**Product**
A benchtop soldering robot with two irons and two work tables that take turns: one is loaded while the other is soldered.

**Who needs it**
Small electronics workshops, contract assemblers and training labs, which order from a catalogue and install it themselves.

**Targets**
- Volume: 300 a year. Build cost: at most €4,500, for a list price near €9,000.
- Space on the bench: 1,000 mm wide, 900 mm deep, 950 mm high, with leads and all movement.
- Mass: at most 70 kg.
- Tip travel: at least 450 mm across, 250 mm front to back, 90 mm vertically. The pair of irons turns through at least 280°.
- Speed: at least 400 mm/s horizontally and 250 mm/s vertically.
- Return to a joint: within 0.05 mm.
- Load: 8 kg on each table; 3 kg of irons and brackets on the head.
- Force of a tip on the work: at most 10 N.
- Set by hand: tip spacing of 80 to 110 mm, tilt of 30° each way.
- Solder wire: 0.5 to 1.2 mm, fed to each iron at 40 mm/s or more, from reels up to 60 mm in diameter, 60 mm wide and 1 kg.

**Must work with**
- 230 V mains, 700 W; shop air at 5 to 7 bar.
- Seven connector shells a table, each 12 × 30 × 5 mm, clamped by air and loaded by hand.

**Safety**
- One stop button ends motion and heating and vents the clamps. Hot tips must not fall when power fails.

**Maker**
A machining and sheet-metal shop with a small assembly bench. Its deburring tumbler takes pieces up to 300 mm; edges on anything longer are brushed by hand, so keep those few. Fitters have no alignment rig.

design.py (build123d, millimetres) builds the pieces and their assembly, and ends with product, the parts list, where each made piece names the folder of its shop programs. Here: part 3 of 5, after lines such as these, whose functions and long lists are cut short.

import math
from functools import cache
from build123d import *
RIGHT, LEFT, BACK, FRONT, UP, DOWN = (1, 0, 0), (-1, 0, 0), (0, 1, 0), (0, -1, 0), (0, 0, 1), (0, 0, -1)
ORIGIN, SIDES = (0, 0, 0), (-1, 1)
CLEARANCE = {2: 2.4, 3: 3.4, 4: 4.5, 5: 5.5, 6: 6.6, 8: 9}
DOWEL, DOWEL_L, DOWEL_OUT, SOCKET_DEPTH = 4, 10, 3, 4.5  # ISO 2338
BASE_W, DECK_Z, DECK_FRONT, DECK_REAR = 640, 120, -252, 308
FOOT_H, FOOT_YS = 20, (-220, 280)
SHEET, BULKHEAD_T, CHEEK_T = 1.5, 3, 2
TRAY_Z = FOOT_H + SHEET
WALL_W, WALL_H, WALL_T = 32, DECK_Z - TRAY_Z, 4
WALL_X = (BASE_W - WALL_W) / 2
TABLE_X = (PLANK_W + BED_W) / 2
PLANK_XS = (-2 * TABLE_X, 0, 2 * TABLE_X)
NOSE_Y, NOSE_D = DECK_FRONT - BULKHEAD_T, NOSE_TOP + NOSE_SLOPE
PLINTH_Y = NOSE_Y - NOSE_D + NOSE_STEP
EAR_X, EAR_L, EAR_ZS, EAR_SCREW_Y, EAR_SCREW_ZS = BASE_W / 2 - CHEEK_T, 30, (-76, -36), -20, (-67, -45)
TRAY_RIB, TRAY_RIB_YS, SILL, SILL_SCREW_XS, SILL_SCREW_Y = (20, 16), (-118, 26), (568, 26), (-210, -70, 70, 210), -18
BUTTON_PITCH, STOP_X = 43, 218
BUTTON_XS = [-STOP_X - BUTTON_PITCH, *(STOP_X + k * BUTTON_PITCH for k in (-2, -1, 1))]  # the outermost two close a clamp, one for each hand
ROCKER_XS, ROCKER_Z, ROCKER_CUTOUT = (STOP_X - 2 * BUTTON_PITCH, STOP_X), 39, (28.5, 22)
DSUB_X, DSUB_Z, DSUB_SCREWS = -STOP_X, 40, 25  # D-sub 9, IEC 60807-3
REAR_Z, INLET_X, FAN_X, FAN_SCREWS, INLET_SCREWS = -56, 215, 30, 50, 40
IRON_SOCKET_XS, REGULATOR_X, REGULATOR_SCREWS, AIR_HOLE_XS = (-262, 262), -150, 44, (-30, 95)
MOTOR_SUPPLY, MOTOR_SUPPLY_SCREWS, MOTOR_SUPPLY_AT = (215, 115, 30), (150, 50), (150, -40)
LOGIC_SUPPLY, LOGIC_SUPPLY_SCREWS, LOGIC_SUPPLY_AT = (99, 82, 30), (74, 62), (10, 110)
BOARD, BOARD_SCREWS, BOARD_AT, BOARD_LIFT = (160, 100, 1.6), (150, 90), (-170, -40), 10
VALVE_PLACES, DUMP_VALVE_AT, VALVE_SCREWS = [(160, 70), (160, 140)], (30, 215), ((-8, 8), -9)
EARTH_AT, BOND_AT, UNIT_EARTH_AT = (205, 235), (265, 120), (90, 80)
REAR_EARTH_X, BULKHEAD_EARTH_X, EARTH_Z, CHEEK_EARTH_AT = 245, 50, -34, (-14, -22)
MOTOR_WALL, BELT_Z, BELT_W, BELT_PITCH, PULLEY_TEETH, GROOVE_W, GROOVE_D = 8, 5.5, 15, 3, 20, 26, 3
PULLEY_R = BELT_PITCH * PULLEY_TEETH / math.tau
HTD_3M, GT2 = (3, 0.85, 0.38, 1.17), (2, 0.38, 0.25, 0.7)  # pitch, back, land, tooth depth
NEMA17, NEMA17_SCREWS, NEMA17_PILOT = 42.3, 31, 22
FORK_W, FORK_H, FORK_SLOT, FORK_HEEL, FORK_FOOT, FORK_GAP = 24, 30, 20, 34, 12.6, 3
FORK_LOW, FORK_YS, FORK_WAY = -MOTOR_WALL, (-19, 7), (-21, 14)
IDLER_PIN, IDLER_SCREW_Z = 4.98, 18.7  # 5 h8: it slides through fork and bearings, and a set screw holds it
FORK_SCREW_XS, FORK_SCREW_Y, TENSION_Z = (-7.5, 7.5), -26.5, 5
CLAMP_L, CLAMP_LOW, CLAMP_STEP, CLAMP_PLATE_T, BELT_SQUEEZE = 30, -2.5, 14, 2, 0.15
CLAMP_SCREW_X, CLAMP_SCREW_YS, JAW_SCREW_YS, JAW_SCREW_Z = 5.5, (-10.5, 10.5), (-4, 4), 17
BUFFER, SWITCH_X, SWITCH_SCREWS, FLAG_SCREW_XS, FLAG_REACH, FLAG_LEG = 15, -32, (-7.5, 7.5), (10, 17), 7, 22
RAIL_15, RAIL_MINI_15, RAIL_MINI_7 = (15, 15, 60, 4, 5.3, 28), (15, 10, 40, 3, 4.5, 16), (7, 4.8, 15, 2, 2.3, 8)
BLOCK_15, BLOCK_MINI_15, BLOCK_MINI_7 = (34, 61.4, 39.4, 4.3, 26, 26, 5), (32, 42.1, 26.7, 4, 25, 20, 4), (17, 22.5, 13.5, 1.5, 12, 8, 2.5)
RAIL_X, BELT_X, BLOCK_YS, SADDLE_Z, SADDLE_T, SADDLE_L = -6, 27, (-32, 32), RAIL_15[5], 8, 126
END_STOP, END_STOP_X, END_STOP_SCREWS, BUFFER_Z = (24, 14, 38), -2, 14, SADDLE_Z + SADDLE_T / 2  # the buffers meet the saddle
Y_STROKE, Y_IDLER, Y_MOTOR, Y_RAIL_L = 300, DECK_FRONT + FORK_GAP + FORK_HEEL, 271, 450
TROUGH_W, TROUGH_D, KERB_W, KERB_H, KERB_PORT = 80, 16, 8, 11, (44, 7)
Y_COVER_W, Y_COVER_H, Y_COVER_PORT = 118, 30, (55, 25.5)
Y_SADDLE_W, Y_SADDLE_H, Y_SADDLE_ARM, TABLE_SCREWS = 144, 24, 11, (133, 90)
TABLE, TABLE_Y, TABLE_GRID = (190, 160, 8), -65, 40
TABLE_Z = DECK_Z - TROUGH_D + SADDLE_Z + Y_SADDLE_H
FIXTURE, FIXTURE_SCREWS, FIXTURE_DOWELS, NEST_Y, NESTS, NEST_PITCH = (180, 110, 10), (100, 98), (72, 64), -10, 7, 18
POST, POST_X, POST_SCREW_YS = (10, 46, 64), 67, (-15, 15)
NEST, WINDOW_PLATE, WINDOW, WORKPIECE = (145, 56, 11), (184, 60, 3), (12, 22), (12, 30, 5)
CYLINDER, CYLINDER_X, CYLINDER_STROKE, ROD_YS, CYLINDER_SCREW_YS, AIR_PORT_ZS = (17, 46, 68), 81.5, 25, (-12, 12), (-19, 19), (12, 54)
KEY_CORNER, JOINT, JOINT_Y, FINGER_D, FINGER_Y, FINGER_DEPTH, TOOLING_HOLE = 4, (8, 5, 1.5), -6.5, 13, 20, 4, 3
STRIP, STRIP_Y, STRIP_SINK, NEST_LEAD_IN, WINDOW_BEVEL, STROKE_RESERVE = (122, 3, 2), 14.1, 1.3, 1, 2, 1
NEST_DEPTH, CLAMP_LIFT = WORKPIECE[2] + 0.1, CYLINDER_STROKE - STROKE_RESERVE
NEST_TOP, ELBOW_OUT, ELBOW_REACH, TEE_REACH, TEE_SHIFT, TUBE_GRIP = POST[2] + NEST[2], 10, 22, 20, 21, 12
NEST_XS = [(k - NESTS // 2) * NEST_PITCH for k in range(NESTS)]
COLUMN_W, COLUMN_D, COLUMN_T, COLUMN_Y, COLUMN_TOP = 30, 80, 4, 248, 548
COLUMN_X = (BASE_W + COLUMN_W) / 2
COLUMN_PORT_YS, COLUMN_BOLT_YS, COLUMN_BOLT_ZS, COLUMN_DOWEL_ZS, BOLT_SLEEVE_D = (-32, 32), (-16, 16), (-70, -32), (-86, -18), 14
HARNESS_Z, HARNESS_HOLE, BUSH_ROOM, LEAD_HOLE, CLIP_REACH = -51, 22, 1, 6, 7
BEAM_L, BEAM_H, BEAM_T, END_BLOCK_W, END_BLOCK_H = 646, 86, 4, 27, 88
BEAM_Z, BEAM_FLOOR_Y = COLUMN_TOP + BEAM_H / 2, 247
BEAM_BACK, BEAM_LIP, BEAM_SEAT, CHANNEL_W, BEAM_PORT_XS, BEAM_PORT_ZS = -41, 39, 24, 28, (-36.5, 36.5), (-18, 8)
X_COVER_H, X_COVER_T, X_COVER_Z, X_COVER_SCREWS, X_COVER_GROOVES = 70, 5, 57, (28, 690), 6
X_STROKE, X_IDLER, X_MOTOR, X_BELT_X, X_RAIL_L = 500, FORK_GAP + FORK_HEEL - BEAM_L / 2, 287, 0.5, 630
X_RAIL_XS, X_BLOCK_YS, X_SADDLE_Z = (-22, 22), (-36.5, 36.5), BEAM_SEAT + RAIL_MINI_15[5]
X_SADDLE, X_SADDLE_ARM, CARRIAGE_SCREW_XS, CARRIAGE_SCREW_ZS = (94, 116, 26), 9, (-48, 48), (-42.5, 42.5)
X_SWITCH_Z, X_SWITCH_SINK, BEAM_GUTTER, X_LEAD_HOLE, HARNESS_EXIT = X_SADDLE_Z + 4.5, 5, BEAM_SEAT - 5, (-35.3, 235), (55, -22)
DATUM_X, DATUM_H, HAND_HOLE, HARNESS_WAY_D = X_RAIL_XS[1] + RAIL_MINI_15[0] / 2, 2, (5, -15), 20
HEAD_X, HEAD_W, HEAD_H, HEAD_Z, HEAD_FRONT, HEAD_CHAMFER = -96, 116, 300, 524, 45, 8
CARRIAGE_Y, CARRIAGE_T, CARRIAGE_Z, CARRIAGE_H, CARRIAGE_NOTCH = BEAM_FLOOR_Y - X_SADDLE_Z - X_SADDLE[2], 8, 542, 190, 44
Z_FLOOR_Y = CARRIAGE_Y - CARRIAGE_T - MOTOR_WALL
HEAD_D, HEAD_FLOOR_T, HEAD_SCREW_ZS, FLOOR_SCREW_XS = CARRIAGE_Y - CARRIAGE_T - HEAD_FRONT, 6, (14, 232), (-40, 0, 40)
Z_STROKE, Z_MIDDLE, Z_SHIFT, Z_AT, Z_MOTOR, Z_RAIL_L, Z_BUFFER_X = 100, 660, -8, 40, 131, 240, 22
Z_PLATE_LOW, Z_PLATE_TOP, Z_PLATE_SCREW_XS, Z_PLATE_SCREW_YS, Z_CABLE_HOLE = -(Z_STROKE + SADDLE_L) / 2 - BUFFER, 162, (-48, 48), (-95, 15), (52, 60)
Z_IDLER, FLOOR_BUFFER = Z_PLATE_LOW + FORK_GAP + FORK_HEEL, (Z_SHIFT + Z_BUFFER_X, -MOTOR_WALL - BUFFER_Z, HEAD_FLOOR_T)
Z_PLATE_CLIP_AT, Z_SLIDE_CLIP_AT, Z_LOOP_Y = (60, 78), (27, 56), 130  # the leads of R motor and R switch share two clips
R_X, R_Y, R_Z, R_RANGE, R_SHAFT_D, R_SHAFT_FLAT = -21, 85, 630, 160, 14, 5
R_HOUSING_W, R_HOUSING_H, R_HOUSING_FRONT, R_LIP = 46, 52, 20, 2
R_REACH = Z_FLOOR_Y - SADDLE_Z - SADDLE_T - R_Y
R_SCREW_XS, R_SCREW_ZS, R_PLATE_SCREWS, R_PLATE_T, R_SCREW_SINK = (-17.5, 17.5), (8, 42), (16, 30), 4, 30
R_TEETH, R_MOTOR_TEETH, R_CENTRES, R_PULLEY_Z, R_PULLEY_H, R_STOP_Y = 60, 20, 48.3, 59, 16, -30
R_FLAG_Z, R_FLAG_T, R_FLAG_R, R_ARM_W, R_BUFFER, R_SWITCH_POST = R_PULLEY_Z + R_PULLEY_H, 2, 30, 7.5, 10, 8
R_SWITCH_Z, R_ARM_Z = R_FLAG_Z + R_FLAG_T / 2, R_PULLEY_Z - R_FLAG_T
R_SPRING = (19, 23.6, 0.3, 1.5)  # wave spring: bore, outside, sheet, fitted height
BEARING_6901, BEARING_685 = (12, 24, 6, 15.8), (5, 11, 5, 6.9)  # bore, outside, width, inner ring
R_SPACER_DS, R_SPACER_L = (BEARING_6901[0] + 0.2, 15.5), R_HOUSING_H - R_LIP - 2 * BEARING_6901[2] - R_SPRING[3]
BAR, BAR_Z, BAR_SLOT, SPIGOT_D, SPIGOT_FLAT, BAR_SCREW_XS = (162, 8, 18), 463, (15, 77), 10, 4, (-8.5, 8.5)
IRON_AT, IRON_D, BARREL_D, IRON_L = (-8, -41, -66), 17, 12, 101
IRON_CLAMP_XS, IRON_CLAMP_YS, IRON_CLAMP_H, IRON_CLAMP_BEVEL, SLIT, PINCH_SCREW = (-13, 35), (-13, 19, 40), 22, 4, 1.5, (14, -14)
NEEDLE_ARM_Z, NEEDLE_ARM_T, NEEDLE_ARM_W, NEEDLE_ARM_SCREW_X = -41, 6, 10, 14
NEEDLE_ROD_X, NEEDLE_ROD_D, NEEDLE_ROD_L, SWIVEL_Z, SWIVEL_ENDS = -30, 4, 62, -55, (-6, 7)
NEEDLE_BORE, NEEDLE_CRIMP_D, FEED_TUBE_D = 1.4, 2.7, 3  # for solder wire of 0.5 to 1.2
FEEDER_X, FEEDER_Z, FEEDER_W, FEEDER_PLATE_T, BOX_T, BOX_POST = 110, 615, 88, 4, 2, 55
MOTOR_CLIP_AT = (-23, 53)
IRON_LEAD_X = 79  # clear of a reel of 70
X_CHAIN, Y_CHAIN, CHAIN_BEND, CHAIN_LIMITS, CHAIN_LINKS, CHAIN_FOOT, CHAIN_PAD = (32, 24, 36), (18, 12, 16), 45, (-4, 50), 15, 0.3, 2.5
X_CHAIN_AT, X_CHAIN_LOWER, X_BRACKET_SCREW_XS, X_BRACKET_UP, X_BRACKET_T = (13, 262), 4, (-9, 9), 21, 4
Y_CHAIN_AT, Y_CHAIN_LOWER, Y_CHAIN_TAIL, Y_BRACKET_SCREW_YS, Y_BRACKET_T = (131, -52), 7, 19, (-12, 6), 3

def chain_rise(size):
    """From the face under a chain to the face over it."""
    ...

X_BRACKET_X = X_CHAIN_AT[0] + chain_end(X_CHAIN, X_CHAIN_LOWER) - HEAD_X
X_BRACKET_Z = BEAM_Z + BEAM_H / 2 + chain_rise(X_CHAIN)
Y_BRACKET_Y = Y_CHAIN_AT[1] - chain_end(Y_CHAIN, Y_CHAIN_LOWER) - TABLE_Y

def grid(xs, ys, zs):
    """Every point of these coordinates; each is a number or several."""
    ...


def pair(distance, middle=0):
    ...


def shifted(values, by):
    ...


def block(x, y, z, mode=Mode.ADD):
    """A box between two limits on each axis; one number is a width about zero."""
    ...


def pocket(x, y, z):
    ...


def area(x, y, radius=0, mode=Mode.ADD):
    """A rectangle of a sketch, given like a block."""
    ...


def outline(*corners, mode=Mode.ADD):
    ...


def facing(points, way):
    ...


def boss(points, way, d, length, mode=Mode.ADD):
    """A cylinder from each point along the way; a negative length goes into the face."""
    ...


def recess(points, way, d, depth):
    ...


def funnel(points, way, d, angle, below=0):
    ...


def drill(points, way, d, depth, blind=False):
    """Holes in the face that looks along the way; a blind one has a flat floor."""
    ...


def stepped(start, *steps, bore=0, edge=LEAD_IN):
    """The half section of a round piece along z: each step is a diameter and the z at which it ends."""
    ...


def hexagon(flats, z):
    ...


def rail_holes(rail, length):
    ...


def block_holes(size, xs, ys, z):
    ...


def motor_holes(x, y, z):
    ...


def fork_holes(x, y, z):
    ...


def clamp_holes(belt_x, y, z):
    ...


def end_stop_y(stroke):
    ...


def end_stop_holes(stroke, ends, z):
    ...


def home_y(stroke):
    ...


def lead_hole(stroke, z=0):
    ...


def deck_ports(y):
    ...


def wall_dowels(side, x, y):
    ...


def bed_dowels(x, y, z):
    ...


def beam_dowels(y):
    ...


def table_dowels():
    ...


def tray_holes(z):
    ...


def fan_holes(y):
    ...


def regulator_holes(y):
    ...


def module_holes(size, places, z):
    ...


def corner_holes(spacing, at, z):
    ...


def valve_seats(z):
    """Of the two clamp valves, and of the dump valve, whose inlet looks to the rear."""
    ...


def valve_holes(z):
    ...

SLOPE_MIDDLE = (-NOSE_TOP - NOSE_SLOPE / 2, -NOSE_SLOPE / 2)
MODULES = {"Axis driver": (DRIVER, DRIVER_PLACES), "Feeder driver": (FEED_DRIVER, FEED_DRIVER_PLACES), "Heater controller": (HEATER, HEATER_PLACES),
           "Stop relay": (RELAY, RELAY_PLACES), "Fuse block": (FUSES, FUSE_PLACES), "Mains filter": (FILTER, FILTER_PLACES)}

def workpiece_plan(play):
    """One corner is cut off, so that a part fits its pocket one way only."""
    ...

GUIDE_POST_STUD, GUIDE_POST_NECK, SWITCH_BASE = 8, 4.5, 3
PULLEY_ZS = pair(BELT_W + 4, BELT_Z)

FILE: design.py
def make_elbow_body():
    with BuildPart() as body:
        boss([(0, 0, ELBOW_OUT - 5)], UP, 11, 10)
        boss([(0, 0, ELBOW_OUT)], RIGHT, 8, 8)
        boss([(7, 0, ELBOW_OUT)], RIGHT, 11, ELBOW_REACH - 10)
        recess([ORIGIN], DOWN, 5, 2 * ELBOW_OUT)
        recess([(ELBOW_REACH, 0, ELBOW_OUT)], RIGHT, 4, ELBOW_REACH)
    return body.part


def make_tee():
    with BuildPart() as tee:
        boss([(3 - TEE_REACH, 0, 0)], RIGHT, 12, 2 * TEE_REACH - 6)
        boss([ORIGIN], BACK, 11, TEE_REACH)
        recess([(TEE_REACH, 0, 0)], RIGHT, 4, 2 * TEE_REACH)
        recess([(0, TEE_REACH, 0)], BACK, 4.1, TEE_REACH - 1)
    return tee.part


def make_valve():
    with BuildPart() as valve:
        block((-35, 42), 27, (0, 18))
        block((42, 70), 22, (0, 22))
        block((46, 66), (11, 36), (2, 20))
        recess(grid(pair(19), 13.5, 9), BACK, 4, 8)
        recess([(0, -13.5, 9)], FRONT, 4, 8)
        drill(grid(*VALVE_SCREWS, 0), DOWN, 3.3, 18)
    return valve.part


def make_regulator():
    with BuildPart() as regulator:
        block(REGULATOR_SCREWS + 12, (0, 2), 20)
        block(32, (2, 36), 30)
        boss([(0, 19, 15)], UP, 26, 28)
        boss([(0, 19, -15)], DOWN, 28, 36)
        boss([(0, 36, 0)], BACK, 28, 14)
        recess([(16, 19, 0)], RIGHT, 4, 10)
        recess([(-16, 19, 0)], LEFT, 6, 10)
        drill(grid(pair(REGULATOR_SCREWS), 0, 0), FRONT, CLEARANCE[4], 2)
    return regulator.part


# Bought electrics

def make_module(size):
    """A cased unit on a flange, with a plug-in terminal strip at +x."""
    width, length, height = size
    with BuildPart() as unit:
        block(width, length, (0, 3))
        block((-width / 2, width / 2 - 9), length - 18, (3, height))
        block((width / 2 - 9, width / 2), length - 26, (3, 15))
        with Locations((width / 2, 0, 9)), GridLocations(1, 10, 1, (length - 26) // 10):
            pocket(8, 4, 4)
        drill(module_holes(size, [(0, 0)], 0), DOWN, CLEARANCE[3], 3)
    return unit.part


def make_supply(size, screws, m):
    length, width, height = size
    with BuildPart() as supply:
        block(length, width, (0, height))
        pocket((length / 2 - 17, length / 2), width - 4, (16, height))
        with Locations((length / 2 - 8, 0, 16)), GridLocations(1, 9.5, 1, width // 12):
            pocket(11, 8, 8)
        with Locations((-10, 0, height)), GridLocations(8, 1, length // 16, 1):
            pocket(3, 0.6 * width, 2)
        recess(corner_holes(screws, ORIGIN, 0), DOWN, m, 5.5)
    return supply.part


def make_fan():
    with BuildPart() as fan:
        with BuildSketch():
            area(60, 60, 4)
            Circle(28.5, mode=Mode.SUBTRACT)
            Circle(15.5)
        extrude(amount=25)
        with PolarLocations(22, 7):
            block(15, 3, (0, 18))
        drill(corner_holes((FAN_SCREWS, FAN_SCREWS), ORIGIN, 0), DOWN, 4.3, 25)
    return fan.part


def make_inlet():  # IEC 60320 C14
    with BuildPart() as inlet:
        with BuildSketch():
            area(31, 36, 2)
            SlotOverall(50, 10)
        extrude(amount=3)
        with BuildSketch():
            area(27.1, 31.6, 2)
        extrude(amount=-24)
        pocket(24, pair(16, 5), (-14, 3))
        with Locations((-7, 3), (7, 3), (0, 7)):
            block(2, 4, (-32, 0))
        drill(grid(pair(INLET_SCREWS), 0, 0), DOWN, CLEARANCE[3], 3)
    return inlet.part


def make_iron_socket():  # GX16
    with BuildPart() as body:
        revolve(stepped(-12, (15.8, 0), (19, 2), (15.8, 7)), Axis.Z)
        recess([(0, 0, 7)], UP, 12, 9)
    return body.part


def make_dsub():  # D-sub 9, IEC 60807-3
    with BuildPart() as plug:
        with BuildSketch():
            area(30.8, 12.5, 1.5)
        extrude(amount=1)
        with BuildSketch(Plane.XY.offset(-8)) as shell:
            Trapezoid(17.6, 8, 80, rotation=180)
            fillet(shell.vertices(), 2)
        extrude(amount=15)
        recess(grid([2.77 * k for k in range(-2, 3)], 1.4, 7) + grid([2.77 * (k + 0.5) for k in range(-2, 2)], -1.4, 7), UP, 1.1, 5)
        boss(grid(pair(DSUB_SCREWS), 0, 0), DOWN, 5.5, 3)
        recess(grid(pair(DSUB_SCREWS), 0, 1), UP, 3, 4)
    return plug.part


def make_rocker_body():
    with BuildPart() as body:
        block(31, 25, (0, 2.2))
        block(ROCKER_CUTOUT[0] - 0.1, ROCKER_CUTOUT[1] - 0.1, (-17, 0))
        with BuildSketch(Plane.XZ):  # catches behind the panel
            outline((-14.7, -SHEET), (14.7, -SHEET), (14.2, -7), (-14.2, -7))
        extrude(amount=4, both=True)
        with GridLocations(25.4, 1, 2, 1):
            pocket(1.2, 25, (-13, 0))
        pocket(23, 18, (-3, 2.2))
        with Locations(*grid((0, 10), pair(11), 0)):
            block(0.8, 6.3, (-26, -17))
    return body.part


def make_rocker():
    with BuildPart() as rocker:
        with BuildSketch(Plane.XZ):
            outline((-11.5, -3), (11.5, -3), (11.5, 3), (0, 4), (-11.5, 7))
        extrude(amount=9, both=True)
    return rocker.part


def make_button_body():
    with BuildPart() as body:
        revolve(stepped(-30, (17, -16), (19, 0), (22, 2), edge=1), Axis.Z)
        recess([(0, 0, 2)], UP, 15, 4)
        with GridLocations(9.5, 1, 2, 1):
            block(0.5, 2.8, (-37, -30))
    return body.part


def make_stop_body():
    with BuildPart() as body:
        revolve(stepped(-16, (22, 0), (28, 3), (14, 9)), Axis.Z)
        block(15, 14, (-38, -16))
        with GridLocations(8, 8, 2, 2):
            block(0.5, 2.8, (-44, -38))
    return body.part


def make_stop_head():
    with BuildPart() as head:
        with BuildSketch(Plane.XZ):
            with BuildLine():
                Polyline((0, 20), (0, 9), (15, 9), (15, 14))
                RadiusArc((15, 14), (0, 20), -22)
            make_face()
        revolve(axis=Axis.Z)
    return head.part


TIP_L, TIP_BODY, TIP_D = 35, 26, 8
IRON_TOP, IRON_THREAD = 29, (-58, TIP_L - IRON_L)


def make_tip():
    """Its origin is the working end."""
    nose = TIP_L - TIP_BODY
    with BuildPart() as tip:
        with BuildSketch(Plane.XZ):
            outline((0, 0), (0.8, 0), (3.2, nose - 2), (3.2, nose), (TIP_D / 2, nose), (TIP_D / 2, TIP_L), (0, TIP_L))
        revolve(axis=Axis.Z)
        recess([(0, 0, TIP_L)], UP, 4.1, TIP_BODY - 3)  # takes the heater
    return tip.part


def make_iron():
    """Handle, barrel and heater; its origin lies level with the clamp's top."""
    with BuildPart() as iron:
        steps = (4, IRON_THREAD[1]), (BARREL_D, NEEDLE_ARM_Z + NEEDLE_ARM_T), (15, -IRON_CLAMP_H), (IRON_D, IRON_TOP - 2), (9, IRON_TOP)
        revolve(stepped(IRON_THREAD[1] - 22, *steps), Axis.Z)
        chamfer(iron.edges().filter_by(GeomType.CIRCLE).group_by(SortBy.RADIUS)[-1].sort_by(Axis.Z)[-1], 2.5)
    return iron.part


def make_iron_nut():
    """The nut with the sleeve that holds the tip on the heater."""
    top, seat = IRON_THREAD[0], IRON_THREAD[1] - TIP_BODY
    with BuildPart() as nut:
        revolve(stepped(seat - 1, (10, top - 16), (17, top - 6), edge=0.6), Axis.Z)
        extrude(hexagon(14, top), -6.6)
        recess([(0, 0, top)], UP, BARREL_D, 10)
        recess([(0, 0, top)], UP, TIP_D + 0.1, top - seat)
        recess([(0, 0, seat)], UP, 6.6, 1)
    return nut.part


def make_needle():
    """A crimped bead in its socket holds the feed tube, and a funnel leads the wire on into the bore."""
    mouth = -18
    with BuildPart() as needle:
        revolve(stepped(mouth, (NEEDLE_ROD_D, 15), (2.8, 22), (1.7, 31), bore=NEEDLE_BORE, edge=0), Axis.Z)
        revolve(stepped(mouth, (FEED_TUBE_D, mouth + 3), (NEEDLE_CRIMP_D, mouth + 5), (FEED_TUBE_D, mouth + 8), edge=0), Axis.Z, mode=Mode.SUBTRACT)
        funnel([(0, 0, mouth + 8)], DOWN, 2.2, 60)
    return needle.part


def make_clamp_strip():
    """At its free thickness; the shut plate squeezes it by 0.6 on each part."""
    with BuildPart() as strip:
        block(STRIP[0], STRIP[1], (-STRIP[2], 0))
    return strip.part


def make_workpiece():
    height = WORKPIECE[2]
    with BuildPart() as shell:
        extrude(workpiece_plan(0), height)
        pocket(JOINT[0], pair(JOINT[1], JOINT_Y), (height - JOINT[2], height))
    return shell.part


# Assembly: where each copy sits, what it moves with, and when it goes in
# Threads without a lock nut get threadlocker, and pressed pins retaining compound; neither is listed as a join

PLACES, CHAINS, EARTHS, BODIES = {}, {}, {}, {"frame": []}
JOINS, JOINTS, STOPS, LOOPS, COUPLES, SPRINGS, DRIVES, TOOLS, CABLES = ([] for _ in range(9))
ALONG_X, ALONG_FRONT, ALONG_BACK = Rot(0, 90, 0), Rot(90, 0, 0), Rot(-90, 0, 0)


class Unit:
    """A sub-assembly with a frame of its own. A way is the side that a piece comes from."""

    def __init__(self, name, frame, body):
        self.name, self.frame, self.body, self.steps = name, frame, body, []

    def aside(self, name, place=Pos(), body=None):
        """A unit that is built on the bench and fitted whole."""
        return Unit(name, self.frame * place, body or self.body)

    def at(self, place, body=None):
        """The same unit, seen from another origin."""
        view = self.aside(self.name, place, body)
        view.steps = self.steps
        return view

    def point(self, at=ORIGIN):
        return [round(v, 4) for v in (self.frame * Pos(at)).position]

    def way(self, way):
        return [round(v, 6) for v in (self.frame * Pos(way)).position - self.frame.position]

    def copies(self, piece, places=(ORIGIN,), body=None):
        names = []
        for place in places:
            PLACES.setdefault(piece, []).append(self.frame * (place if isinstance(place, Location) else Pos(place)))
            names.append(f"{piece}-{len(PLACES[piece])}")
        BODIES.setdefault(body or self.body, []).extend(names)
        return names

    def step(self, names, way, travel=40):
        self.steps.append({"put": names, **({"from": self.way(way), "travel": travel} if self.steps else {})})
        return names

    def put(self, piece, places=(ORIGIN,), way=UP, travel=40, body=None):
        return self.step(self.copies(piece, places, body), way, travel)

    def put_one(self, piece, place=ORIGIN, way=UP, travel=40, body=None):
        return self.put(piece, [place], way, travel, body)[0]

    def seat(self, piece, points, way, travel=20, body=None):
        return self.put(piece, facing(points, way), way, travel, body)

    def screw(self, head, m, length, points, way, body=None, deep=2):
        return self.seat(f"{head} screw M{m}x{length}", points, way, length + deep, body)

    def bolt(self, head, m, length, points, way, grip):
        """Screws through pieces of this thickness, with lock nuts behind them."""
        self.screw(head, m, length, points, way)
        self.seat(f"Lock nut M{m}", [Vector(p) - Vector(way) * grip for p in points], -Vector(way))

    def lay(self, piece, place, how):
        names = self.copies(piece, [place])
        self.steps.append({"put": names, "in_place": how})
        return names[0]

    def fit(self, unit, way, travel=60):
        first = not self.steps
        self.steps += [{"group": unit.name, "steps": unit.steps}, {"put": ["@" + unit.name], **({} if first else {"from": self.way(way), "travel": travel})}]

    def joint(self, name, kind, moves, at, axis, on=None, **more):
        JOINTS.append({"name": name, "type": kind, "on": on or self.body, "moves": moves, "at": self.point(at), "axis": self.way(axis), **more})

    def via(self, at, way, body=None):
        return [body or self.body, self.point(at), self.way(way)]


def join(a, b, how):
    JOINS.append([a, b, how])


def stops(joint, limits, moving, fixed):
    STOPS.extend({"joint": joint, "at": at, "between": [a, b]} for at, a, b in zip(limits, moving, fixed))


def cable(d, finish, *through):
    CABLES.append({"d": d, "finish": finish, "through": list(through)})


def bearing(unit, kind, place, way, inner_body, outer_body, travel=20):
    rings = unit.copies(f"{kind} bearing inner ring", [place], inner_body) + unit.copies(f"{kind} bearing outer ring", [place], outer_body)
    return unit.step(rings, way, travel)


def bush(unit, size, wall, at, way):
    join(*unit.seat(f"Cable bush {size}", [at], way, 40), wall, "press")  # its crush ribs make the press fit and are not drawn


def hole_plug(unit, wall, at, way):
    join(*unit.seat("Hole plug", [at], way), wall, "press")


def dowels(unit, holder, points, way):
    for pin in unit.seat("Dowel", [Vector(p) + Vector(way) * (DOWEL_OUT - DOWEL_L) for p in points], way):
        join(pin, holder, "press")


def earth_stud(unit, name, at, way, t, tags=1):
    """A screw from outside a sheet; inside, on a spot left bare, a tag for each lead, a toothed washer and a nut."""
    seat = unit.at(*facing([at], way))
    seat.screw("Button", 4, 10 if tags < 4 else 12, [(0, 0, -t)], DOWN)
    *heights, top = [0.8 * k for k in range(tags + 1)]
    for piece, z in [("Earth tag", z) for z in heights] + [("Toothed washer", top), ("Nut M4", top + 0.5)]:
        seat.put_one(piece, (0, 0, z), travel=15)
    EARTHS[name] = [Vector(seat.point((0, 0, z + 0.4))) for z in heights]


def cable_clip(unit, piece, place):
    seat = unit.at(place)
    seat.put(piece, travel=15)
    seat.screw("Button", 3, 6, [(0, 0, 2)], UP)


def optical_switch(unit, place, screw_length=8):
    seat = unit.at(place)
    seat.put("Optical switch", travel=20)
    seat.screw("Button", 3, screw_length, grid(0, SWITCH_SCREWS, SWITCH_BASE), UP)

def belt_drive(unit, axis, body, kind, belt_x, idler_y, motor_y, at, stroke, speed, sense=1):
    """Motor, idler, belt and belt clamp of a linear axis that stands at y = at; sense is the way that counts as positive."""
    rotor_body, idler_body, motor_kind = f"{axis} rotor", f"{axis} idler", "Z" if kind == "Z" else "Axis"
    fork = unit.aside(f"{axis} fork", Pos(belt_x, idler_y, 0))
    wheel = fork.aside(f"{axis} idler wheel")
    idler, (low, high), width = wheel.put_one("Idler", body=idler_body), PULLEY_ZS, BEARING_685[2]
    join(bearing(wheel, "Small", (0, 0, low), DOWN, unit.body, idler_body)[1], idler, "press")
    wheel.put_one("Idler spacer", (0, 0, low + width))
    join(bearing(wheel, "Small", (0, 0, high - width), UP, unit.body, idler_body)[1], idler, "press")
    fork.put_one("Idler fork")
    fork.fit(wheel, BACK)
    fork.put("Idler shim", grid(0, 0, (BELT_Z - FORK_SLOT / 2, high)), BACK)
    fork.put_one("Idler pin", (0, 0, FORK_LOW + 0.5))
    fork.screw("Set", 3, 4, [(0, IDLER_PIN / 2 + 4, IDLER_SCREW_Z)], BACK)

    # On the bench the belt is led through the fork, and the jaw is screwed down on its ends; the loop then goes in whole
    belt = fork.lay(f"{kind} belt", (0, 0, BELT_Z), "threaded")  # its ends meet in the clamp; it is drawn closed
    grip = fork.at(Pos(-PULLEY_R, at - idler_y, 0), body)
    clamp = grip.put_one("X belt clamp" if kind == "X" else "Belt clamp", travel=60)
    grip.put_one("Belt jaw", (-HTD_3M[1], 0, 0), LEFT)
    grip.screw("Button", 3, 10, grid(-HTD_3M[1] - CLAMP_PLATE_T, JAW_SCREW_YS, JAW_SCREW_Z), LEFT)
    unit.fit(fork, UP)

    # The fork lies unscrewed at the motor's end of its opening until the pulley's flange has passed through the loop
    drive = unit.aside(f"{axis} motor", Pos(belt_x, motor_y, -MOTOR_WALL))
    motor = drive.step(drive.copies(f"{motor_kind} motor") + drive.copies(f"{motor_kind} rotor", body=rotor_body), UP)
    pulley = drive.put_one("Drive pulley", (0, 0, MOTOR_WALL), body=rotor_body)
    drive.screw("Set", 4, 4, [(7.5, 0, MOTOR_WALL + BELT_Z)], RIGHT, rotor_body)
    drive.screw("Set", 4, 4, [(0, 8, MOTOR_WALL + BELT_Z)], BACK, rotor_body)
    unit.fit(drive, DOWN, 100)
    unit.screw("Cap", 5, 12, motor_holes(belt_x, motor_y, -MOTOR_WALL - 5), DOWN)
    unit.screw("Cap", 4, 20, fork_holes(belt_x, idler_y, FORK_FOOT), UP)

    limits = [sense * (end - at) for end in pair(stroke)]
    unit.joint(axis, "slide", body, (0, at, SADDLE_Z), (0, sense, 0), range=sorted(limits))
    unit.joint(rotor_body, "hinge", rotor_body, (belt_x, motor_y, 0), UP)
    unit.joint(idler_body, "hinge", idler_body, (belt_x, idler_y, BELT_Z), UP)
    COUPLES.append({"follows": rotor_body, "drive": axis, "ratio": -sense * 360 / (BELT_PITCH * PULLEY_TEETH), "between": [pulley, clamp], "belt": belt})
    COUPLES.append({"follows": idler_body, "drive": rotor_body, "between": [idler, pulley], "belt": belt})
    peak = round(1200 / PULLEY_R)  # 1.2 N m at the pulley; half of it when running
    DRIVES.append({"joint": axis, "by": motor, "rated": peak / 2, "peak": peak, "speed": speed, "brake": kind == "Z"})
    return limits


def guide(unit, kind, rail, length, x, z, block_ys, body):
    unit.put_one(f"{kind} rail", (x, 0, z))
    unit.screw("Cap", rail[3], {2: 6, 3: 12, 4: 16}[rail[3]], grid(x, rail_holes(rail, length), z + rail[1] - rail[4]), UP)
    return unit.put(f"{kind} block", grid(x, block_ys, z), BACK, length, body)


def saddle(unit, piece, size, m, rail_xs, block_ys, belt_x, length):
    name = unit.put_one(piece)
    unit.screw("Cap", m, 8, block_holes(size, rail_xs, block_ys, SADDLE_T - m - 0.4), UP)
    unit.screw("Cap", 4, 12, clamp_holes(belt_x, 0, SADDLE_T - 4.4), UP)
    unit.put_one("Home flag", (SWITCH_X, length / 2, SADDLE_T / 2))
    unit.screw("Button", 3, 6, grid(shifted(FLAG_SCREW_XS, SWITCH_X), length / 2 + 1, SADDLE_T / 2), BACK)
    return name


def single_rail_axis(unit, axis, body, kind, piece, rail_length, idler_y, motor_y, at, stroke, speed):
    guide(unit, kind, RAIL_15, rail_length, RAIL_X, 0, shifted(BLOCK_YS, at), body)
    optical_switch(unit, Pos(SWITCH_X, home_y(stroke), 0))
    limits = belt_drive(unit, axis, body, kind, BELT_X, idler_y, motor_y, at, stroke, speed)
    return limits, saddle(unit.at(Pos(0, at, SADDLE_Z), body), piece, BLOCK_15, 4, RAIL_X, BLOCK_YS, BELT_X, SADDLE_L)


def end_stop(unit, axis, stroke, end):
    """Its buffer reaches over the rail's end, so that the blocks stay on the rail while it is squeezed."""
    stop = unit.aside(f"{axis} stop at the {'motor' if end > 0 else 'idler'}", Pos(END_STOP_X, end * end_stop_y(stroke), 0) * Rot(0, 0, 90 - 90 * end))
    stop.put("End stop")
    buffer, = stop.seat("Buffer", [(0, -END_STOP[1] / 2, BUFFER_Z)], FRONT)
    unit.fit(stop, UP)
    unit.screw("Cap", 4, 45, end_stop_holes(stroke, [end], END_STOP[2]), UP)
    return buffer


def chain_headings(lower):
    """The direction of each link and of the moving end, with so many links lying in the lower run."""
    return [CHAIN_BEND * min(max(k + 1 - lower, 0), 180 / CHAIN_BEND) for k in range(CHAIN_LINKS + 1)]


def chain_bends(lower):
    headings = chain_headings(lower)
    return [b - a for a, b in zip([0] + headings, headings)]


def drag_chain(unit, axis, body, kind, size, lower, tail):
    """The unit's origin lies under the first hinge, and x points to the bend."""
    pitch, height, _ = size
    place, on = Pos(0, 0, height / 2 + CHAIN_FOOT), unit.body
    names = unit.copies(f"{kind} chain fixed end", [place * Pos(-pitch, 0, 0)])  # with the links that never lift as one piece
    *bends, _ = chain_bends(lower)
    for k, bend in enumerate(bends, 1):
        link, place = f"{axis} chain {k}", place * Rot(0, -bend, 0)
        names += unit.copies(f"{kind} chain link", [place], link)
        unit.joint(link, "hinge", link, place.position, FRONT, on, range=[end - bend for end in CHAIN_LIMITS], limp=k > 1)
        CHAINS.setdefault(axis, []).append((link, unit.frame * place))
        place, on = place * Pos(pitch, 0, 0), link
    names += unit.copies(f"{kind} chain moving end", [place], body)
    CHAINS[axis].append((body, unit.frame * place))
    LOOPS.append({"between": [on, body], "at": unit.point(place.position), "axis": unit.way(FRONT)})
    unit.steps += [{"put": [name], "in_place": "opened"} for name in names]
    unit.screw("Button", 3, 10, [((0.5 - tail) * pitch, 0, 4)], UP)


def build_frame(robot):
    deck, ends = robot.at(Pos(0, 0, DECK_Z)), ((DECK_FRONT, FRONT), (DECK_REAR, BACK))
    deck.put_one("Front bulkhead", (0, DECK_FRONT, 0))
    earth_stud(deck, "frame", (BULKHEAD_EARTH_X, DECK_FRONT, EARTH_Z), BACK, BULKHEAD_T)
    for axis, x in (("Y1", -TABLE_X), ("Y2", TABLE_X)):
        bed = deck.aside(f"{axis} bed", Pos(x, 0, -TROUGH_D))
        profile = bed.put_one("Y bed")
        bush(bed, "6x8", profile, lead_hole(Y_STROKE), UP)
        for y, way in ends:
            dowels(bed, profile, bed_dowels(0, y, 0), way)
        limits, slider = single_rail_axis(bed, axis, f"{axis} table", "Y", "Y saddle", Y_RAIL_L, Y_IDLER, Y_MOTOR, TABLE_Y, Y_STROKE, 500)
        stops(axis, limits, (slider, slider), [end_stop(bed, axis, Y_STROKE, end) for end in SIDES])
        deck.fit(bed, BACK)
    for piece, side in (("Left side wall", -1), ("Right side wall", 1)):
        flank = deck.aside(piece.lower(), Pos(side * WALL_X, 0, 0))
        wall = flank.put_one(piece)
        for y, way in ends:
            dowels(flank, wall, wall_dowels(side, 0, y), way)
        dowels(flank, wall, grid(side * WALL_W / 2, COLUMN_Y, COLUMN_DOWEL_ZS), (side, 0, 0))
        deck.fit(flank, BACK)
    deck.put("Deck plank", grid(PLANK_XS, 0, 0))
    deck.screw("Button", 5, 16, deck_ports(NOSE_Y), FRONT)
    deck.screw("Cap", 4, 16, grid(pair(2 * TABLE_X, BELT_X), NOSE_Y, TENSION_Z - TROUGH_D), FRONT)
    for side in SIDES:
        column = deck.at(Pos(side * COLUMN_X, COLUMN_Y, 0) * Rot(0, 0, 90 - 90 * side))
        hole_plug(column, column.put_one("Column", way=RIGHT), (COLUMN_W / 2, 0, HARNESS_Z), RIGHT)
        column.screw("Cap", 8, 50, grid(COLUMN_T - COLUMN_W / 2, COLUMN_BOLT_YS, COLUMN_BOLT_ZS), RIGHT)
        for piece, depth in (("Bolt sleeve", WALL_T), ("Washer M8", WALL_W + 0.5), ("Lock nut M8", WALL_W + 2.1)):
            column.seat(piece, grid(-COLUMN_W / 2 - depth, COLUMN_BOLT_YS, COLUMN_BOLT_ZS), LEFT, 45)
    bush(deck, "22x36", wall, (WALL_X - WALL_W / 2, COLUMN_Y, HARNESS_Z), LEFT)

    rear = deck.aside("rear panel", Pos(0, DECK_REAR + BULKHEAD_T, 0))
    rear.put("Rear panel")
    rear.put_one("Mains inlet", Pos(INLET_X, 0, REAR_Z) * ALONG_BACK * Rot(0, 0, 180), BACK)
    rear.screw("Button", 3, 8, grid(pair(INLET_SCREWS, INLET_X), 3, REAR_Z), BACK)
    rear.put_one("Fan", Pos(FAN_X, -BULKHEAD_T, REAR_Z) * ALONG_FRONT, FRONT)
    rear.bolt("Button", 4, 35, fan_holes(0), BACK, BULKHEAD_T + 25)
    earth_stud(rear, "rear panel", (REAR_EARTH_X, -BULKHEAD_T, EARTH_Z), FRONT, BULKHEAD_T)
    sockets = rear.seat("Iron socket", grid(IRON_SOCKET_XS, 0, REAR_Z), BACK)
    rear.seat("Socket nut", grid(IRON_SOCKET_XS, -BULKHEAD_T, REAR_Z), FRONT)
    for plug, socket_name in zip(rear.seat("Iron plug", grid(IRON_SOCKET_XS, 0, REAR_Z), BACK), sockets):
        join(plug, socket_name, "press")  # plugged in and held by its coupling ring
    rear.seat("Grommet", grid(AIR_HOLE_XS, 0, REAR_Z), BACK)
    rear.put_one("Regulator", (REGULATOR_X, 0, REAR_Z), BACK)
    rear.bolt("Cap", 4, 12, regulator_holes(2), BACK, 2 + BULKHEAD_T)
    deck.fit(rear, BACK)
    deck.screw("Button", 5, 16, deck_ports(DECK_REAR + BULKHEAD_T), BACK)


def build_front_panel(robot):
    """It comes off by four screws, and uncovers the tensioners of the Y belts."""
    seat = robot.at(Pos(0, NOSE_Y, DECK_Z))
    nose = seat.aside("front panel")
    panel = nose.put_one("Front panel")
    for piece, side in (("Left cheek", -1), ("Right cheek", 1)):
        join(nose.put_one(piece, (side * (EAR_X + CHEEK_T / 2), 0, 0), (side, 0, 0)), panel, "weld")
    earth_stud(nose, "front panel", (EAR_X, *CHEEK_EARTH_AT), LEFT, CHEEK_T)
    slope = nose.at(Pos(0, *SLOPE_MIDDLE) * Rot(45, 0, 0))
    for x in BUTTON_XS:
        slope.step(slope.copies("Button body", [(x, 0, 0)]) + slope.copies("Button", [(x, 0, 0)]), UP, 50)
    slope.seat("Button nut", grid(BUTTON_XS, 0, -SHEET), DOWN, 40)
    slope.step(slope.copies("Stop body", [(STOP_X, 0, 0)]) + slope.copies("Stop head", [(STOP_X, 0, 0)]), UP, 50)
    slope.seat("Stop nut", [(STOP_X, 0, -SHEET)], DOWN, 45)
    seat.fit(nose, FRONT)
    for side in SIDES:
        seat.screw("Button", 3, 6, grid(side * BASE_W / 2, EAR_SCREW_Y, EAR_SCREW_ZS), (side, 0, 0))


def build_tray(robot):
    """It closes the base last, once the leads and tubes are on their terminals."""
    tray = robot.aside("floor tray", Pos(0, 0, TRAY_Z))
    sheet = tray.put_one("Floor tray", (0, 0, -SHEET))
    for rib in tray.put("Tray rib", grid(0, TRAY_RIB_YS, -SHEET), DOWN):
        join(rib, sheet, "weld")
    for piece, (size, places) in MODULES.items():
        tray.put(piece, [(*p, 0) for p in places])
        tray.bolt("Button", 3, 10, module_holes(size, places, -SHEET), DOWN, SHEET + 3)
    for piece, at, screws, m in (("Motor supply", MOTOR_SUPPLY_AT, MOTOR_SUPPLY_SCREWS, 4), ("Logic supply", LOGIC_SUPPLY_AT, LOGIC_SUPPLY_SCREWS, 3)):
        tray.put_one(piece, (*at, 0))
        tray.screw("Button", m, 6, corner_holes(screws, at, -SHEET), DOWN)
    for piece, place in zip(("Valve", "Valve", "Dump valve"), valve_seats(0)):
        tray.put_one(piece, place)
    tray.bolt("Button", 3, 25, valve_holes(-SHEET), DOWN, SHEET + 18)
    tray.seat("Board post", corner_holes(BOARD_SCREWS, BOARD_AT, 0), UP)
    tray.screw("Button", 3, 6, corner_holes(BOARD_SCREWS, BOARD_AT, -SHEET), DOWN)
    tray.put_one("Motion board", (*BOARD_AT, BOARD_LIFT))
    tray.screw("Button", 3, 6, corner_holes(BOARD_SCREWS, BOARD_AT, BOARD_LIFT + BOARD[2]), UP)
    earth_stud(tray, "mains", (*EARTH_AT, 0), UP, SHEET)
    earth_stud(tray, "bonds", (*BOND_AT, 0), UP, SHEET, tags=3)
    earth_stud(tray, "units", (*UNIT_EARTH_AT, 0), UP, SHEET, tags=5)
    face = tray.at(Pos(0, PLINTH_Y, -TRAY_Z) * ALONG_FRONT)
    for place in grid(ROCKER_XS, ROCKER_Z, 0):
        join(face.step(face.copies("Rocker body", [place]) + face.copies("Rocker", [place]), UP)[0], sheet, "snap")
    face.put_one("Pendant socket", (DSUB_X, DSUB_Z, -SHEET - 1), DOWN, 20)
    face.seat("Jack screw", grid(pair(DSUB_SCREWS, DSUB_X), DSUB_Z, 0), UP)
    robot.fit(tray, DOWN, 80)
    robot.screw("Button", 4, 8, tray_holes(FOOT_H), DOWN)
    robot.put("Foot", grid(pair(2 * WALL_X), FOOT_YS, FOOT_H), DOWN)


def build_fixture(table, axis, lift, tee_shifts):
    """An air clamp whose plate stands so far open; the tees hang in their tubes."""
    body, joint, elbows = f"{axis} window plate", f"{axis} clamp", {}
    fixture = table.aside(f"{axis} fixture", Pos(0, 0, TABLE[2]))
    fixture.put("Fixture base")
    line = fixture.at(Pos(0, NEST_Y, FIXTURE[2]))
    line.put("Fixture post", grid(pair(2 * POST_X), 0, 0))
    line.screw("Cap", 4, 12, grid(pair(2 * POST_X), POST_SCREW_YS, 4.4 - FIXTURE[2]), DOWN)
    for side in SIDES:
        x = side * CYLINDER_X
        cylinder = line.step(line.copies("Cylinder", [(x, 0, 0)]) + line.copies("Cylinder rod", grid(x, ROD_YS, lift), body), UP, 80)
        line.screw("Cap", 3, 12, grid(x, CYLINDER_SCREW_YS, 3.4 - FIXTURE[2]), DOWN)
        for z in AIR_PORT_ZS:
            elbow = line.at(Pos(x, -CYLINDER[1] / 2, z) * ALONG_FRONT * Rot(0, 0, 90 + 90 * side))
            collet = elbow.copies("Elbow collet", facing([(ELBOW_REACH - 3, 0, ELBOW_OUT)], RIGHT))
            elbows[side, z] = elbow.step(elbow.copies("Elbow stem") + elbow.copies("Elbow body") + collet, UP)[1]
    table.fit(fixture, UP)
    table.screw("Cap", 4, 12, corner_holes(FIXTURE_SCREWS, ORIGIN, TABLE[2] + FIXTURE[2] - 4.4), UP)

    line = table.at(Pos(0, NEST_Y, TABLE[2] + FIXTURE[2]))
    nest = line.put_one("Nest", (0, 0, POST[2]))
    line.screw("Cap", 4, 12, grid(pair(2 * POST_X), POST_SCREW_YS, NEST_TOP - 4.4), UP)
    for part in line.put("Workpiece", grid(NEST_XS, 0, NEST_TOP - NEST_DEPTH)):
        join(part, nest, "rests")
    lid = line.aside(body, Pos(0, 0, NEST_TOP + lift), body)
    plate = lid.put_one("Window plate")
    for strip in lid.put("Clamp strip", grid(0, pair(2 * STRIP_Y), STRIP_SINK), DOWN):
        join(strip, plate, "glue")  # with silicone adhesive for 300 C
    line.fit(lid, UP)
    line.screw("Sunk", 3, 8, grid(pair(2 * CYLINDER_X), ROD_YS, NEST_TOP + lift + WINDOW_PLATE[2]), UP, body)
    limits = [-lift, CLAMP_LIFT - lift]
    line.joint(joint, "slide", body, (0, 0, NEST_TOP), UP, range=limits)
    stops(joint, limits, (plate, cylinder[1]), (nest, cylinder[0]))
    DRIVES.append({"joint": joint, "by": cylinder[:2], "rated": 100, "peak": 140, "speed": 100, "brake": False})  # four pistons of 10 on rods of 6, at 5 and 7 bar

    for z, shift, lane in zip(AIR_PORT_ZS, tee_shifts, SIDES):
        tee = line.at(Pos(shift * TEE_SHIFT, -CYLINDER[1] / 2 - ELBOW_OUT, z))
        mouths = [place for way in (LEFT, RIGHT) for place in facing([Vector(way) * (TEE_REACH - 3)], way)]
        fitting = tee.step(tee.copies("Tee") + tee.copies("Tee collet", mouths), FRONT)[0]
        for side in SIDES:
            length = ("Long", "Middle", "Short")[1 + side * shift]
            tube = tee.lay(f"{length} air tube", *facing([(side * (TEE_REACH - TUBE_GRIP), 0, 0)], (side, 0, 0)), "threaded")
            for end in (fitting, elbows[side, z]):
                join(tube, end, "press")  # pushed in by hand and held by the fitting's claws
        air_line(table, line, tee, lane)


def build_table(robot, axis, x, lift, tee_places):
    deck = robot.at(Pos(x, 0, DECK_Z))
    cover = deck.aside(f"{axis} cover")
    cover.put("Y cover")
    ends = ((DECK_FRONT, NOSE_Y, FRONT), (DECK_REAR + BULKHEAD_T, DECK_REAR + BULKHEAD_T, BACK))
    for y, face, way in ends:
        cover.put_one("Y end plate", (0, y, 0), way)
        cover.screw("Button", 3, 10, grid(pair(2 * Y_COVER_PORT[0]), face, Y_COVER_PORT[1]), way)
    deck.fit(cover, UP)
    for _, face, way in ends:
        deck.screw("Button", 4, 12, grid(pair(2 * KERB_PORT[0]), face, KERB_PORT[1]), way)
    table = robot.at(Pos(x, TABLE_Y, TABLE_Z), f"{axis} table")
    plate = table.aside(f"{axis} table plate")
    top = plate.put_one("Table")
    dowels(plate, top, table_dowels(), UP)
    table.fit(plate, UP)
    TOOLS.append({"on": top, "at": table.point((0, 0, TABLE[2])), "payload_kg": 8})
    table.screw("Cap", 5, 12, corner_holes(TABLE_SCREWS, ORIGIN, TABLE[2] - 5.4), UP)
    drag_chain(deck.at(Pos(*Y_CHAIN_AT, 0) * Rot(0, 0, -90)), axis, table.body, "Y", Y_CHAIN, Y_CHAIN_LOWER, Y_CHAIN_TAIL)
    edge = table.at(Pos(TABLE[0] / 2, Y_BRACKET_Y, TABLE[2] / 2))
    edge.put("Y chain bracket")
    edge.screw("Cap", 4, 8, grid(Y_BRACKET_T, Y_BRACKET_SCREW_YS, 0), RIGHT)
    deck.screw("Button", 3, 8, [(Y_CHAIN_AT[0], TABLE_Y + Y_BRACKET_Y, chain_rise(Y_CHAIN) + Y_BRACKET_T)], UP, table.body)
    build_fixture(table, axis, lift, tee_places)


def build_beam(robot):
    beam = robot.aside("beam", Plane((0, BEAM_FLOOR_Y, BEAM_Z), x_dir=UP, z_dir=FRONT).location)
    profile = beam.put_one("Beam")
    bush(beam, "5x28", profile, (*X_LEAD_HOLE, BEAM_GUTTER), UP)
    bush(beam, "22x12", profile, (BEAM_H / 2, *HARNESS_EXIT), RIGHT)
    for side in SIDES:
        dowels(beam, profile, beam_dowels(side * BEAM_L / 2), (0, side, 0))
    for x in X_RAIL_XS[::-1]:
        guide(beam, "X", RAIL_MINI_15, X_RAIL_L, x, BEAM_SEAT, shifted(X_BLOCK_YS, -HEAD_X), "carriage")
    limits = belt_drive(beam, "X", "carriage", "X", X_BELT_X, X_IDLER, X_MOTOR, -HEAD_X, X_STROKE, 500, -1)
    slider = saddle(beam.at(Pos(0, -HEAD_X, X_SADDLE_Z), "carriage"), "X saddle", BLOCK_MINI_15, 3, X_RAIL_XS, X_BLOCK_YS, X_BELT_X, X_SADDLE[1])
    buffers = []
    for piece, side in (("Right end block", -1), ("Left end block", 1)):
        end = beam.aside(piece.lower(), Pos(0, side * BEAM_L / 2, 0))
        name = end.put_one(piece)
        buffers += end.seat("Buffer", [(0, 0, X_SADDLE_Z + SADDLE_T / 2)], (0, -side, 0))
        if side > 0:
            optical_switch(end, Pos(SWITCH_X, X_SWITCH_SINK, X_SWITCH_Z) * ALONG_FRONT, 6)
        else:
            hole_plug(end, name, (HAND_HOLE[0], -END_BLOCK_W, HAND_HOLE[1]), FRONT)
        beam.fit(end, (0, side, 0))
        beam.screw("Cap", 5, 35, grid(BEAM_PORT_XS, side * (BEAM_L / 2 + END_BLOCK_W - 5.4), BEAM_PORT_ZS), (0, side, 0))
    stops("X", limits, (slider, slider), buffers)
    beam.screw("Cap", 4, 35, [(X_BELT_X, 5 - BEAM_L / 2 - END_BLOCK_W, TENSION_Z)], FRONT)
    beam.put_one("X cover", (0, 0, X_COVER_Z))
    beam.screw("Button", 4, 12, corner_holes(X_COVER_SCREWS, ORIGIN, X_COVER_Z + X_COVER_T), UP)
    robot.fit(beam, UP)  # X is squared to the Y rails within the play of its four screws
    robot.screw("Cap", 8, 100, grid(pair(2 * COLUMN_X), shifted(COLUMN_PORT_YS, COLUMN_Y), COLUMN_TOP + END_BLOCK_H - 6.5), UP)
    drag_chain(robot.at(Pos(*X_CHAIN_AT, BEAM_Z + BEAM_H / 2)), "X", "carriage", "X", X_CHAIN, X_CHAIN_LOWER, 1)


def build_spindle(head):
    """A wave spring on the upper outer ring preloads both bearings with 65 N; their outer rings are bonded under that load."""
    spindle = head.aside("R spindle", Pos(R_X, R_Y, R_Z), "Z slide")
    housing, width, top = spindle.put_one("R housing"), BEARING_6901[2], R_HOUSING_H + R_PLATE_T
    join(bearing(spindle, "R", (0, 0, R_LIP), UP, "crossbar", "Z slide", 60)[1], housing, "glue")
    spindle.put_one("R inner spacer", (0, 0, R_LIP + width), travel=60, body="crossbar")
    join(bearing(spindle, "R", (0, 0, R_LIP + width + R_SPACER_L), UP, "crossbar", "Z slide")[1], housing, "glue")
    spindle.put_one("R wave spring", (0, 0, R_HOUSING_H - R_SPRING[3]))
    spindle.put_one("R motor plate", (0, 0, R_HOUSING_H))
    spindle.screw("Sunk", 3, 10, corner_holes(R_PLATE_SCREWS, ORIGIN, top), UP)
    drive = spindle.at(Pos(R_CENTRES, 0, R_HOUSING_H))
    motor = drive.step(drive.copies("R motor") + drive.copies("R rotor", body="R rotor"), DOWN, 80)
    drive.screw("Button", 3, 8, corner_holes((NEMA17_SCREWS, NEMA17_SCREWS), ORIGIN, R_PLATE_T), UP)
    pinion = spindle.put_one("R motor pulley", (R_CENTRES, 0, R_PULLEY_Z), body="R rotor")
    spindle.screw("Set", 3, 4, [(R_CENTRES + 6, 0, R_PULLEY_Z + 3.5)], RIGHT, "R rotor")
    pinned = spindle.aside("R shaft with dowel", body="crossbar")
    dowels(pinned, pinned.put_one("R shaft"), [(0, -SPIGOT_FLAT, BAR_Z - R_Z)], FRONT)
    spindle.fit(pinned, DOWN, 100)
    shaft = spindle.at(Pos(), "crossbar")
    shaft.put_one("R pulley spacer", (0, 0, R_HOUSING_H - R_SPRING[3]))
    shaft.put_one("R stop arm", (0, 0, R_ARM_Z))
    wheel = shaft.put_one("R pulley", Pos(0, 0, R_PULLEY_Z) * Rot(0, 0, -90))
    shaft.screw("Set", 3, 5, [(0, -R_SHAFT_FLAT - 5, R_PULLEY_Z + 3.5)], FRONT)
    spindle.seat("R buffer", [(0, R_STOP_Y, top)], UP)
    belt = spindle.lay("R belt", Pos(0, 0, R_PULLEY_Z + 11.5) * Rot(0, 0, -90), "wound")
    shaft.put_one("R flag", (0, 0, R_FLAG_Z))
    shaft.put_one("R nut", (0, 0, R_FLAG_Z + R_FLAG_T))
    spindle.joint("R", "hinge", "crossbar", ORIGIN, UP, range=[-R_RANGE, R_RANGE])
    drive.joint("R rotor", "hinge", "R rotor", ORIGIN, UP)
    COUPLES.append({"follows": "R rotor", "drive": "R", "ratio": R_TEETH / R_MOTOR_TEETH, "between": [pinion, wheel], "belt": belt})
    DRIVES.append({"joint": "R", "by": motor, "rated": 0.5, "peak": 1.2, "speed": 420, "brake": False})
    seat = head.at(Pos(R_X, R_Y, R_Z), "Z slide")
    seat.seat("Switch post", grid(SWITCH_SCREWS, R_REACH, R_SWITCH_Z), FRONT)
    optical_switch(seat, Pos(0, R_REACH - R_SWITCH_POST, R_SWITCH_Z) * ALONG_FRONT * Rot(0, 0, 90))
    seat.fit(spindle, FRONT)
    seat.screw("Cap", 4, 40, grid(R_SCREW_XS, R_SCREW_SINK - R_HOUSING_FRONT, R_SCREW_ZS), FRONT)


def clip_places(x):
    """On the carriage plate behind a feeder: for the iron's lead on top, and for the motor's lead at the back."""
    middle = Pos(HEAD_X + x, CARRIAGE_Y, CARRIAGE_Z + CARRIAGE_H / 2)
    return middle * Pos(math.copysign(IRON_LEAD_X, x) + CLIP_REACH - x, -CARRIAGE_T / 2, CARRIAGE_H / 2), middle * Pos(MOTOR_CLIP_AT[0], 0, MOTOR_CLIP_AT[1]) * ALONG_BACK


def r_clip_places():
    """In the frame of the Z drive: on its plate and on its slide, at the ends of the loop that the R leads roll in."""
    return Pos(*Z_PLATE_CLIP_AT, 0), Pos(0, Z_AT, SADDLE_Z) * Pos(*Z_SLIDE_CLIP_AT, SADDLE_T) * Rot(0, 0, 180)


def build_head(robot):
    head = robot.at(Pos(HEAD_X, 0, 0), "carriage")
    head.put_one("Carriage plate", (0, CARRIAGE_Y, CARRIAGE_Z + CARRIAGE_H / 2), FRONT)
    head.screw("Cap", 4, 12, grid(CARRIAGE_SCREW_XS, CARRIAGE_Y - CARRIAGE_T + 4.4, shifted(CARRIAGE_SCREW_ZS, BEAM_Z)), FRONT)
    for x in pair(2 * FEEDER_X):
        for piece, place in zip(("Iron lead clip", "Motor lead clip"), clip_places(x)):
            cable_clip(robot.at(Pos(), "carriage"), piece, place)
    drive = head.aside("Z drive", Pos(Z_SHIFT, Z_FLOOR_Y, Z_MIDDLE) * ALONG_FRONT)
    plate = drive.put_one("Z plate")
    bush(drive, "12x10", plate, (*Z_CABLE_HOLE, 0), UP)
    bush(drive, "6x8", plate, lead_hole(Z_STROKE), UP)
    bracket = drive.at(ALONG_BACK * Pos(X_BRACKET_X - Z_SHIFT, MOTOR_WALL, X_BRACKET_Z - Z_MIDDLE))
    bracket.put("X chain bracket", way=BACK)
    bracket.screw("Cap", 4, 10, grid(X_BRACKET_SCREW_XS, X_BRACKET_T, X_BRACKET_UP), BACK)
    limits, slide = single_rail_axis(drive, "Z", "Z slide", "Z", "Z slide", Z_RAIL_L, Z_IDLER, Z_MOTOR, Z_AT, Z_STROKE, 300)
    upper = end_stop(drive, "Z", Z_STROKE, 1)
    for body, place in zip(("carriage", "Z slide"), r_clip_places()):
        cable_clip(drive.at(Pos(), body), "R lead clip", place)
    head.fit(drive, FRONT, 140)
    head.screw("Cap", 5, 10, grid(Z_PLATE_SCREW_XS, Z_FLOOR_Y + 5.4, shifted(Z_PLATE_SCREW_YS, Z_MIDDLE)), FRONT, deep=60)
    head.screw("Button", 3, 8, [(X_BRACKET_X, X_CHAIN_AT[1], X_BRACKET_Z + X_BRACKET_T)], UP)
    build_spindle(head)
    shell = head.at(Pos(0, HEAD_FRONT + HEAD_D, HEAD_Z))
    under = Z_MIDDLE + Z_PLATE_LOW - HEAD_FLOOR_T - HEAD_Z
    floor = shell.aside("head floor", Pos(0, 0, under))
    floor.put("Head floor")
    stops("Z", limits, (slide, slide), (*floor.seat("Buffer", [FLOOR_BUFFER], UP), upper))
    shell.fit(floor, DOWN, 120)
    shell.screw("Button", 4, 12, grid(FLOOR_SCREW_XS, -MOTOR_WALL / 2, under), DOWN)
    shell.screw("Cap", 4, 20, [(Z_SHIFT + BELT_X, -MOTOR_WALL - TENSION_Z, under)], DOWN)
    cover = shell.aside("head cover")
    join(cover.put_one("Head cover"), cover.put_one("Head lid", (0, 0, HEAD_H - SHEET)), "weld")
    shell.fit(cover, FRONT, 150)
    for side in SIDES:
        shell.screw("Cap", 4, 8, grid(side * HEAD_W / 2, -MOTOR_WALL / 2, HEAD_SCREW_ZS), (side, 0, 0))
